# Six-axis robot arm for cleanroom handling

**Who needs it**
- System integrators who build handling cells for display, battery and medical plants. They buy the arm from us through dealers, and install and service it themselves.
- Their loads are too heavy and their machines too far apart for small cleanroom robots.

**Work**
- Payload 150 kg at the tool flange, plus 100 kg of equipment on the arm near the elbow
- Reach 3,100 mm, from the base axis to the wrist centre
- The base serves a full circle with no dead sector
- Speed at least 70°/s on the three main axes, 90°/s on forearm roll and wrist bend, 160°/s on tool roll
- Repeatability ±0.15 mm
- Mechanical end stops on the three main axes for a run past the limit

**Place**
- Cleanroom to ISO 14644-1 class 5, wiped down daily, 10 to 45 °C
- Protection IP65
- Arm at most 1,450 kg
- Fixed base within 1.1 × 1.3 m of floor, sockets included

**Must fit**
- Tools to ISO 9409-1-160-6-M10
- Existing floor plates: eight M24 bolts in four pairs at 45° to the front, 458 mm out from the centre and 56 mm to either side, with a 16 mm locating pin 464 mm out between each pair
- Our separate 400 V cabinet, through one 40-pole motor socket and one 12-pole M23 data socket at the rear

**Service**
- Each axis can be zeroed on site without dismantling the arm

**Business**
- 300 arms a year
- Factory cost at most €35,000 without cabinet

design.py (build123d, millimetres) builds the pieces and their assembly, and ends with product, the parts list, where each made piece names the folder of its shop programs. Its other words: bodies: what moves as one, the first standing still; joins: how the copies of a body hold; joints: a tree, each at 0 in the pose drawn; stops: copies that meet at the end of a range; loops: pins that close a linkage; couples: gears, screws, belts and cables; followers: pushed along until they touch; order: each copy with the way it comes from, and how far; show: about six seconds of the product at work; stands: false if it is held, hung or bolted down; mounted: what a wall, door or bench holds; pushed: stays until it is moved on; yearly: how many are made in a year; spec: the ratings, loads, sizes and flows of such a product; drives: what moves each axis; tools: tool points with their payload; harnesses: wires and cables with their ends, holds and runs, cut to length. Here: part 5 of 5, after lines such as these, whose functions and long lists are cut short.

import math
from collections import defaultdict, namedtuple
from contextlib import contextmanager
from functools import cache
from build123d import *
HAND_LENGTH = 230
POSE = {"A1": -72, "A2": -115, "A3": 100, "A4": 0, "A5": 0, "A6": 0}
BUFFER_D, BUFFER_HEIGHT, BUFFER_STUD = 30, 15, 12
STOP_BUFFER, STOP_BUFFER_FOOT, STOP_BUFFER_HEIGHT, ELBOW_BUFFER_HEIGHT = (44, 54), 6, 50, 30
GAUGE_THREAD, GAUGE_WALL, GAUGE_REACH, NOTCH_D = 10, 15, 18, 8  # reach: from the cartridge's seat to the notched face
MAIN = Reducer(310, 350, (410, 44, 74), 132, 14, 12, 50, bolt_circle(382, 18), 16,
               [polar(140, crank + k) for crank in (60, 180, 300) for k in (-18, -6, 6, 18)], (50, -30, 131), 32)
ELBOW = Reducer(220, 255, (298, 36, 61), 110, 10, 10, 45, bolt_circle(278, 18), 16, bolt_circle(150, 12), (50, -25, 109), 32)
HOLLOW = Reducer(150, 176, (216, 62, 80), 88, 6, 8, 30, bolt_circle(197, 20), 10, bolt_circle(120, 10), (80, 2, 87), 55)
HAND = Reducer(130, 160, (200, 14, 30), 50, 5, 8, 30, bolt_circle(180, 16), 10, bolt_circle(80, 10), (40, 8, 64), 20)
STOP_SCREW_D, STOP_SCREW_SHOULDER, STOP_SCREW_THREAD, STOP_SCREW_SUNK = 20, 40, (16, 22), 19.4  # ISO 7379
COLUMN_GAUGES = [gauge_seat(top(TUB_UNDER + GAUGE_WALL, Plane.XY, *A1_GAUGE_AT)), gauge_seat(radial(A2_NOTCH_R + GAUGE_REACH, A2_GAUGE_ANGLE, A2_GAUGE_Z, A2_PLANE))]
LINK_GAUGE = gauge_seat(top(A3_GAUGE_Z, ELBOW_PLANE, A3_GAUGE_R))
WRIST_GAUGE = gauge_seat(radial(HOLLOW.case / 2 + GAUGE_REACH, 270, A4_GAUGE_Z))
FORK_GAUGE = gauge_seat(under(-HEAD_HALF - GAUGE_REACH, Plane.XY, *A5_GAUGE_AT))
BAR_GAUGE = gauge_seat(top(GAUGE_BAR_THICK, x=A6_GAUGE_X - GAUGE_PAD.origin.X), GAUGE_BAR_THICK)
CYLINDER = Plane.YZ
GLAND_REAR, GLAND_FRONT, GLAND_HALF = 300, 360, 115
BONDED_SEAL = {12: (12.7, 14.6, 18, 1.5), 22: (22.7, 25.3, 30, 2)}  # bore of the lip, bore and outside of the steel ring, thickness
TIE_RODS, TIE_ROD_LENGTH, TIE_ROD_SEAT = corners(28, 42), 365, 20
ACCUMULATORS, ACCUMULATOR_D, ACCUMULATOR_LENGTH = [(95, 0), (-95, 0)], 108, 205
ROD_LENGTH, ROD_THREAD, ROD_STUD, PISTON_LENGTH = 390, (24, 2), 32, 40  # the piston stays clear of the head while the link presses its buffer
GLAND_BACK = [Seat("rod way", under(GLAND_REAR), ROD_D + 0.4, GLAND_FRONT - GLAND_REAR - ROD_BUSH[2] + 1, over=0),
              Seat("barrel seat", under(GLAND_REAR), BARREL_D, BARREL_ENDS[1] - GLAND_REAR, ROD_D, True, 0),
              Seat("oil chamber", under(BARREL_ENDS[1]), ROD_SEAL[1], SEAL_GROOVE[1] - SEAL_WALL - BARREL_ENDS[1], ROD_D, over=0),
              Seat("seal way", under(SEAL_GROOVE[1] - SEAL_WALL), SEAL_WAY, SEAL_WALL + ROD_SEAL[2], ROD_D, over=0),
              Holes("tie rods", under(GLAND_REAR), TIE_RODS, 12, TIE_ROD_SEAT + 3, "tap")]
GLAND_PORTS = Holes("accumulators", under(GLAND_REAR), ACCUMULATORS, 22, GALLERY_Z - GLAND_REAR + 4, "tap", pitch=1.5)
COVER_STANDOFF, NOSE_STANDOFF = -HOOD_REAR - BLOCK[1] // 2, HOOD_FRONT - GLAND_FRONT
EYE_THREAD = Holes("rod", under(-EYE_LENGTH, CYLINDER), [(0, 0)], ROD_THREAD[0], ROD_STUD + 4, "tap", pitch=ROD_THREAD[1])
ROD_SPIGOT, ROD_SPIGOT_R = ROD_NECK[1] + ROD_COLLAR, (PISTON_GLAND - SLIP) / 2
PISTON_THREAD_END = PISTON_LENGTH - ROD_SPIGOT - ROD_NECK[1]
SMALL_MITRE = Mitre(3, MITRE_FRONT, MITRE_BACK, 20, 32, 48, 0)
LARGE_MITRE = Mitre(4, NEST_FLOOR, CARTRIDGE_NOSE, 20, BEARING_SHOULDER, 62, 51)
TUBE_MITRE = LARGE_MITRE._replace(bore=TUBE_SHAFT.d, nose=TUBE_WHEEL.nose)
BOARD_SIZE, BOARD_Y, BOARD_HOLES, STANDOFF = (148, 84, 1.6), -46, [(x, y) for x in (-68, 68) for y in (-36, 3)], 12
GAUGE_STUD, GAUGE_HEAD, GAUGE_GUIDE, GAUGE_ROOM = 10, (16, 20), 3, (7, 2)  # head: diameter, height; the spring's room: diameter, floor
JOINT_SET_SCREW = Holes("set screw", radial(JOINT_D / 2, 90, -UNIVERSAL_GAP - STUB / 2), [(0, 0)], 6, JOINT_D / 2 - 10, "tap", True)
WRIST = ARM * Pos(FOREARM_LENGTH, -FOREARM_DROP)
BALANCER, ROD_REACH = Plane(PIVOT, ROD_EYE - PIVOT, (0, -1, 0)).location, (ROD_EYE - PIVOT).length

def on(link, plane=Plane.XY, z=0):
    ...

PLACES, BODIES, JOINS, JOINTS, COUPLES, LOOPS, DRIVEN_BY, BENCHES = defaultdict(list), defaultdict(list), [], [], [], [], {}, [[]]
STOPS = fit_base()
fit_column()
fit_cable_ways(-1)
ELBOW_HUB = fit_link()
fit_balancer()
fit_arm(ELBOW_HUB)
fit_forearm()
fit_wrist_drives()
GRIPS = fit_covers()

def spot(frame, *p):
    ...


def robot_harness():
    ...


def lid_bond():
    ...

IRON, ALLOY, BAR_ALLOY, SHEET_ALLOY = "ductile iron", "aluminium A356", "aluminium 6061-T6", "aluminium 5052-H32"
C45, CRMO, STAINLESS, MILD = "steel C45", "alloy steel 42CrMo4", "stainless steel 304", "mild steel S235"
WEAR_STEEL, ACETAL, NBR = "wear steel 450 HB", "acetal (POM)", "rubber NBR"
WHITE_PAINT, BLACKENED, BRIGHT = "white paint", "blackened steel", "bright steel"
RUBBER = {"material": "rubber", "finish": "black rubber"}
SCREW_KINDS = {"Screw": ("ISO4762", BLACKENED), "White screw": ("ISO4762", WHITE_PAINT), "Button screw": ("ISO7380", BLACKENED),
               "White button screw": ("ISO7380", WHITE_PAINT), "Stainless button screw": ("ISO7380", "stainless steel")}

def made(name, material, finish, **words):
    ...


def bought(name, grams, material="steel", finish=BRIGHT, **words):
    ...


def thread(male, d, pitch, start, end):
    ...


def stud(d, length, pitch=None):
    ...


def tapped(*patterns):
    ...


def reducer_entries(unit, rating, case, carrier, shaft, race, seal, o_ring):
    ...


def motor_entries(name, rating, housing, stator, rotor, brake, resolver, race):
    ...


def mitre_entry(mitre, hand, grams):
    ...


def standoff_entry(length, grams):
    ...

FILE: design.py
def bonded_seal_entries(d, steel, lip):
    hole, _, outside, thickness = BONDED_SEAL[d]
    sold_as = f"bonded seal M{d}, {hole} x {outside} x {thickness}, nitrile, 400 bar"
    return {f"Bonded seal M{d} ring": bought(sold_as, steel, finish="zinc steel"), f"Bonded seal M{d} lip": bought(sold_as, lip, **RUBBER)}


def stop_buffer_entry(height, grams):
    return bought(f"polyurethane stop buffer with steel end plates, {STOP_BUFFER[0]} x {STOP_BUFFER[1]} x {height}", grams, **RUBBER)


UNIVERSAL_JOINT = "needle-bearing universal joint DIN 808 W 20 x 42, sealed and greased for life, 4000 rpm, keyed"
ROLLER_BEARING = "full-complement roller bearing NNF 5005, 25 x 47 x 30, sealed and greased"
OIL_PLUG = bought("taper screw plug DIN906 M16x1.5, steel, hexagon socket 8", 12.3, threads=[{**stud(16, 10, 1.5), "taper": "1:16"}])
# Rated and peak torque at the joint in N m, and degrees a second. A torque is the motor's times ratio times 0.85 (wrist 0.8), or the reducer's if that is less.
# The rated torque holds to 2000 rpm, and falls from there at constant power. Full speed is 3580 rpm at most, where a main motor (1.5 N m/A) makes 325 V.
RATINGS = {"A1": (5100, 13300, 86), "A2": (5100, 13300, 84), "A3": (4480, 9000, 81), "A4": (800, 1650, 100), "A5": (800, 1650, 110), "A6": (790, 1650, 184)}
TURNS_WITH = {"A5": {"with": "A4"}, "A6": {"with": "A5"}}  # the A6 motor turns with A4 as well


def move(seconds, *angles):
    return {"move": {name: angle - POSE[name] for name, angle in zip(POSE, angles)}, "seconds": seconds}


product = {
    "name": "Six-axis cleanroom robot arm",
    "yearly": 300,
    "pieces": {
        **made("Base frame", IRON, WHITE_PAINT),
        **made("Skirt", STAINLESS, "stainless steel"),
        **made("Trailing stop", WEAR_STEEL, BLACKENED),
        **made("Striker", CRMO, BLACKENED),
        **made("Notch pin", STAINLESS, "stainless steel"),
        **made("Junction box", ALLOY, WHITE_PAINT),
        **made("Seat gasket", NBR, "black rubber"),
        **made("Junction gasket", NBR, "black rubber"),
        **made("Junction lid", SHEET_ALLOY, WHITE_PAINT),
        **made("Column", IRON, WHITE_PAINT, threads=tapped(*COLUMN_GAUGES)),
        **made("Cable driver", MILD, "zinc steel"),
        **made("Converter box", ALLOY, WHITE_PAINT),
        **made("Converter gasket", NBR, "black rubber"),
        **made("Converter lid", SHEET_ALLOY, WHITE_PAINT),
        **made("Converter board", "FR4", "green plastic"),
        **made("Link arm", ALLOY, WHITE_PAINT, threads=tapped(LINK_GAUGE)),
        **made("Link cover", SHEET_ALLOY, WHITE_PAINT),
        **made("Cover bar", SHEET_ALLOY, WHITE_PAINT),
        **made("Yoke", C45, BLACKENED),
        **made("Cylinder head", C45, BLACKENED, threads=tapped(GLAND_BACK[-1], GLAND_PORTS)),
        **made("Barrel", C45, BRIGHT),
        **made("Piston", IRON, "cast iron", threads=[thread(False, *ROD_THREAD, (0, 0, 0), (0, 0, PISTON_THREAD_END))]),
        **made("Piston rod", CRMO, "chrome", threads=[thread(True, *ROD_THREAD, (0, 0, z + 4 * s), (0, 0, z + ROD_STUD * s)) for z, s in ((-ROD_SPIGOT, -1), (ROD_LENGTH, 1))]),
        **made("Rod eye", C45, BLACKENED, threads=tapped(EYE_THREAD)),
        **made("Trunnion pin", CRMO, BLACKENED),
        **made("Rod pin", CRMO, BLACKENED),
        **made("Trunnion spacer", ACETAL, "black plastic"),
        **made("Balancer cover", "ABS", "black plastic"),
        **made("Balancer nose", "ABS", "black plastic"),
        **made("Arm housing", ALLOY, WHITE_PAINT),
        **made("Hand hole gasket", NBR, "light grey rubber"),
        **made("Hand hole cover", SHEET_ALLOY, WHITE_PAINT),
        **made("Extension", ALLOY, WHITE_PAINT),
        **made("Bearing plate", BAR_ALLOY, "aluminium"),
        **made("Gear housing", ALLOY, WHITE_PAINT),
        **made("Wrist flange", ALLOY, WHITE_PAINT, threads=tapped(WRIST_GAUGE)),
        **made("Fork", ALLOY, WHITE_PAINT, threads=tapped(FORK_GAUGE)),
        **made("Cover gasket", NBR, "light grey rubber"),
        **made("Wrist cover", ALLOY, WHITE_PAINT),
        **made("Head", ALLOY, WHITE_PAINT),
        **made("Tool flange", STAINLESS, "stainless steel"),
        **made("Gauge cartridge", STAINLESS, "stainless steel", threads=[stud(GAUGE_THREAD, GAUGE_STUD)]),
        **made("Gauge pin", STAINLESS, "stainless steel"),
        **made("Gauge spring", STAINLESS, "stainless steel"),
        **made("Gauge bar", BAR_ALLOY, WHITE_PAINT, threads=tapped(BAR_GAUGE)),
        **made("Elbow shaft", CRMO, BRIGHT),
        **made("Drive shaft", CRMO, BRIGHT),
        **made("Pinion shaft", CRMO, BRIGHT),
        **made("Centre shaft", CRMO, BRIGHT),
        **made("Tube shaft", CRMO, BRIGHT),
        **made("Long cross shaft", CRMO, BRIGHT),
        **made("Short cross shaft", CRMO, BRIGHT),
        **made("Head shaft", CRMO, BRIGHT),
        **made("Tilt shaft", CRMO, BRIGHT),
        **made("Idler pin", CRMO, BRIGHT),
        **made("Mitre spacer", C45, BRIGHT),
        **made("Bearing cartridge", C45, BRIGHT),
        **made("Input cartridge", C45, BRIGHT),
        **made("Centring sleeve", C45, BRIGHT),
        **made("Pinion", CRMO, BRIGHT),
        **made("Tube wheel", CRMO, BRIGHT),
        **made("Sleeve wheel", CRMO, BRIGHT),
        **made("Train gear", CRMO, BRIGHT),
        **made("Idler gear", CRMO, BRIGHT),
        "Right-hand mitre gear": mitre_entry(SMALL_MITRE, "right", 190),
        "Left-hand mitre gear": mitre_entry(SMALL_MITRE, "left", 190),
        "Large mitre gear": mitre_entry(LARGE_MITRE, "left", 450),
        "Tube mitre gear": mitre_entry(TUBE_MITRE, "right", 340),
        **reducer_entries(MAIN, "6000 Nm, ratio 251, tilting moment 20 kNm, 40 kNm in an emergency stop", 22000, 66000, 1800, 2400, 120, 4),
        **reducer_entries(ELBOW, "4500 Nm at 8 rpm, ratio 241", 10800, 25000, 1400, 1200, 60, 3),
        **reducer_entries(HOLLOW, "800 Nm at 8 rpm, hollow, ratio 121", 4600, 7000, 1800, 500, 25, 2),
        **reducer_entries(HAND, "800 Nm at 8 rpm, ratio 105", 3450, 3800, 400, 270, 13, 2),
        **motor_entries("Main motor", "5 kW, 24 Nm at 2000 rpm, 75 Nm peak, 4000 rpm at most", 6500, 9000, 5700, 2000, 300, 250),
        **motor_entries("Wrist motor", "2 kW, 9.5 Nm at 2000 rpm, 30 Nm peak, 4000 rpm at most", 3300, 3700, 2000, 720, 160, 60),
        "Bearing inner ring": bought("deep groove ball bearing 6004 C3", 24),
        "Bearing outer ring": bought("deep groove ball bearing 6004 C3", 45),
        "Idler bearing inner ring": bought("double-row angular contact ball bearing 3004 C3, 20 x 42 x 16", 30),
        "Idler bearing outer ring": bought("double-row angular contact ball bearing 3004 C3, 20 x 42 x 16", 65),
        "Tube bearing inner ring": bought("deep groove ball bearing 61808 C3", 15),
        "Tube bearing outer ring": bought("deep groove ball bearing 61808 C3", 18),
        "Support bearing inner ring": bought("deep groove ball bearing 61816", 68),
        "Support bearing outer ring": bought("deep groove ball bearing 61816", 82),
        "Needle bearing": bought("drawn cup needle bearing HK2012, 20 x 26 x 12", 14),
        "Thrust washer": bought("hardened thrust washer AS 2035, 20 x 35 x 1", 5),
        "Thrust cage": bought("needle roller thrust bearing AXK 2035, 20 x 35 x 2", 5),
        "Sleeve washer": bought("bronze thrust washer 40 x 56 x 4", 42, "bronze", "brass"),
        "Shaft seal": bought("rotary shaft seal 25 x 35 x 7, type A, nbr", 4, **RUBBER),
        "Support seal": bought("rotary shaft seal 80 x 100 x 10, type A, nbr", 40, **RUBBER),
        "Joint outer fork": bought(UNIVERSAL_JOINT, 250, threads=tapped(JOINT_SET_SCREW)),
        "Joint inner fork": bought(UNIVERSAL_JOINT, 390),
        "Set screw": {"bought": "ISO4026 M6x10"},
        "Elbow coupling": bought("keyed sleeve coupling 32 x 56", 1260),
        "Shaft coupling": bought("keyed sleeve coupling 20 x 32", 410),
        "Key 6x14": bought("parallel key DIN6885 A 6 x 6 x 14, steel C45", 3.6),
        "Key 10x36": bought("parallel key DIN6885 A 10 x 8 x 36, steel C45", 21),
        "Circlip 20": bought("shaft circlip DIN 471 20 x 1.2, groove 19 x 1.3", 1.3, "spring steel", BLACKENED, flexible=True),
        "Circlip 40": bought("shaft snap ring SW 40 x 1.5, groove 38.8 x 1.6", 3.3, "spring steel", BLACKENED, flexible=True),
        "Bore ring 42": bought("bore snap ring SB 42 x 1.5, groove 43.2 x 1.6", 3.3, "spring steel", BLACKENED, flexible=True),
        "Gauge clip": {"bought": "DIN6799 2.3"},
        "Dowel 6": bought("hardened dowel pin 6 m6 x 20, steel, ISO 8734", 4.4),
        "Dowel 10": bought("hardened dowel pin 10 m6 x 32, steel, ISO 8734", 19.5),
        "Axle holder": bought("axle holder DIN 15058, 20 x 5", 42, finish="zinc steel"),
        "Rod bush": bought("wrapped composite bush 40 x 44 x 20", 39),
        "Pivot bearing inner ring": bought(ROLLER_BEARING, 80),
        "Pivot bearing outer ring": bought(ROLLER_BEARING, 160),
        "Rod seal": bought("hydraulic rod seal 40 x 50 x 7, polyurethane u-cup, 400 bar", 4, **RUBBER),
        "Piston seal": bought("hydraulic piston seal 63 x 53 x 12, nbr, 400 bar", 13, **RUBBER),
        "Barrel O-ring": bought("O-ring 71.2 x 3, nbr 90", 2, **RUBBER),
        "Accumulator": bought("diaphragm accumulator 0.95 l, 350 bar, nitrogen", 4200, finish="black paint", threads=[stud(22, 14, 1.5)]),
        "Pressure gauge": bought("back-entry pressure gauge 40, 0 to 400 bar, M12x1.5", 80, finish="black paint", threads=[stud(12, 9, 1.5)]),
        "Filling valve": bought("test and filling coupling with check valve M12x1.5, 400 bar", 50, threads=[stud(12, 9, 1.5)]),
        "Burst disc": bought("burst disc plug M12x1.5, opens at 300 bar", 30, threads=[stud(12, 9, 1.5)]),
        **bonded_seal_entries(12, 1, 0.1),
        **bonded_seal_entries(22, 3.2, 0.3),
        "Breather": bought("sintered breather filter M10", 16, "brass", "brass", threads=[stud(10, 10)]),
        "Tie rod": {"bought": f"ROD M12x{TIE_ROD_LENGTH}"},
        "Nut": {"bought": "ISO4032 M12"},
        "Cover standoff": standoff_entry(COVER_STANDOFF, 160),
        "Nose standoff": standoff_entry(NOSE_STANDOFF, 45),
        "Board standoff": bought("hexagon standoff M3 x 12 with stud", 2.7, "brass", "brass",
                                 threads=[stud(3, 6), thread(False, 3, 0.5, (0, 0, STANDOFF), (0, 0, STANDOFF - 6))]),
        "Cable entry half": bought("half of a split cable entry with slit seals for seven cables, polyamide, IP66", 24, "PA6", "black plastic"),
        "Conduit flange half": bought("half of a split conduit flange, polyamide, 50 mm", 28, "PA6", "black plastic"),
        "Harness entry half": bought("half of a split cable entry with slit seals for eight cables, polyamide, 50 mm, IP66", 40, "PA6", "black plastic"),
        "Conduit clamp half": bought("pipe clamp half, polyamide, 50 mm", 70, "PA6", "black plastic"),
        "Motor socket": bought("heavy-duty bulkhead socket, size 16 B, 40 poles and earth, 500 V 16 A", 240, "aluminium", "grey paint"),
        "Data socket": bought("M23 bulkhead socket, 12 poles", 60, "brass", "nickel-plated"),
        "Buffer": bought("solid polyurethane stop buffer, 95 Shore A, 30 x 15, stud M8", 22, threads=[stud(8, BUFFER_STUD)], **RUBBER),
        "Stop buffer": stop_buffer_entry(STOP_BUFFER_HEIGHT, 290),

        "Elbow buffer": stop_buffer_entry(ELBOW_BUFFER_HEIGHT, 235),
        "Oil plug": OIL_PLUG,
        "White oil plug": {**OIL_PLUG, "finish": WHITE_PAINT},
        "Cable holder half": bought("half of a split cable holder with foot, polyamide, 34 mm", 42, "PA6", "black plastic"),
        "Shoulder screw": bought("shoulder screw 20 x 40, M16, ISO 7379, 12.9", 200, finish=BLACKENED, threads=[stud(*STOP_SCREW_THREAD)]),
        "Piston O-ring": bought("O-ring 21 x 3, nbr 90", 0.7, **RUBBER),
        "Gearbox O-ring": bought("O-ring 198 x 3, nbr 70", 5.5, **RUBBER),
        "Clamp plate": bought("cover plate of a pipe clamp, 96 x 36 x 3", 78, finish="zinc steel"),
        "Toothed washer": bought("toothed lock washer DIN 6797 A 6.4", 0.3, "spring steel", "zinc steel"),
        "Washer M6": bought("large plain washer 6.4 x 18 x 1.6, ISO 7093", 2.8, finish=BLACKENED),
        "Washer M10": {"bought": "ISO7089 M10"},
        "Washer M16": {"bought": "ISO7089 M16"},
        **{name: {"bought": f"{standard} {name.split()[-1]}", "finish": finish}
           for kind, (standard, finish) in SCREW_KINDS.items() for name in PLACES if name.startswith(kind + " M")},
    },
    "bodies": BODIES,
    "joins": JOINS,
    "joints": JOINTS,
    # The ranges are the controller's. The stops of A1, A2, A3 and A5 are met 2 degrees beyond them, and aren't listed
    "stops": STOPS,
    "loops": LOOPS,
    "couples": COUPLES,
    "followers": [{"joint": "trailing stop", "between": ["Trailing stop-1", "Stop buffer-1", "Stop buffer-2"], "pushed": True}],
    "drives": [{"joint": joint, "by": DRIVEN_BY[joint][0], "rated": rated, "peak": peak, "speed": speed, "brake": True, **TURNS_WITH.get(joint, {})}
               for joint, (rated, peak, speed) in RATINGS.items()],
    "tools": [{"on": "Tool flange-1", "at": (WRIST * Pos(HAND_LENGTH, 0)).position, "payload_kg": 150}],
    "harnesses": [robot_harness(), lid_bond()],
    "order": BENCHES[0],
    "show": [move(1.3, -30, -70, 95, 0, 65, 0), move(0.7, -30, -52, 92, 0, 50, 60), move(0.7, -30, -80, 90, 0, 80, 60),
             move(2.2, -150, -62, 55, 90, -60, 350), move(2, *POSE.values())],
    "stands": False,
    "mounted": ["Base frame-1"],  # on eight M24 bolts, which belong to the foundation
    # IP65 holds for motors, gear chambers, both boxes and mated plugs
    "spec": {"grams": 1285000, "volts": 400, "watts": 21000, "ip": 65, "mates": [["Tool flange-1", "PCD 160"]],
             "loads": [{"on": "Tool flange-1", "newtons": 1470, "way": [0, 0, -1]}, {"in": "Barrel-1", "bar": 300}],
             "flows": [{"of": "oil", "bar": 300, "in": spot(on(BALANCER, CYLINDER), 26, 0, GLAND_REAR), "out": spot(on(BALANCER, CYLINDER), *ACCUMULATORS[0], GLAND_REAR), "bore": 4}]},
}
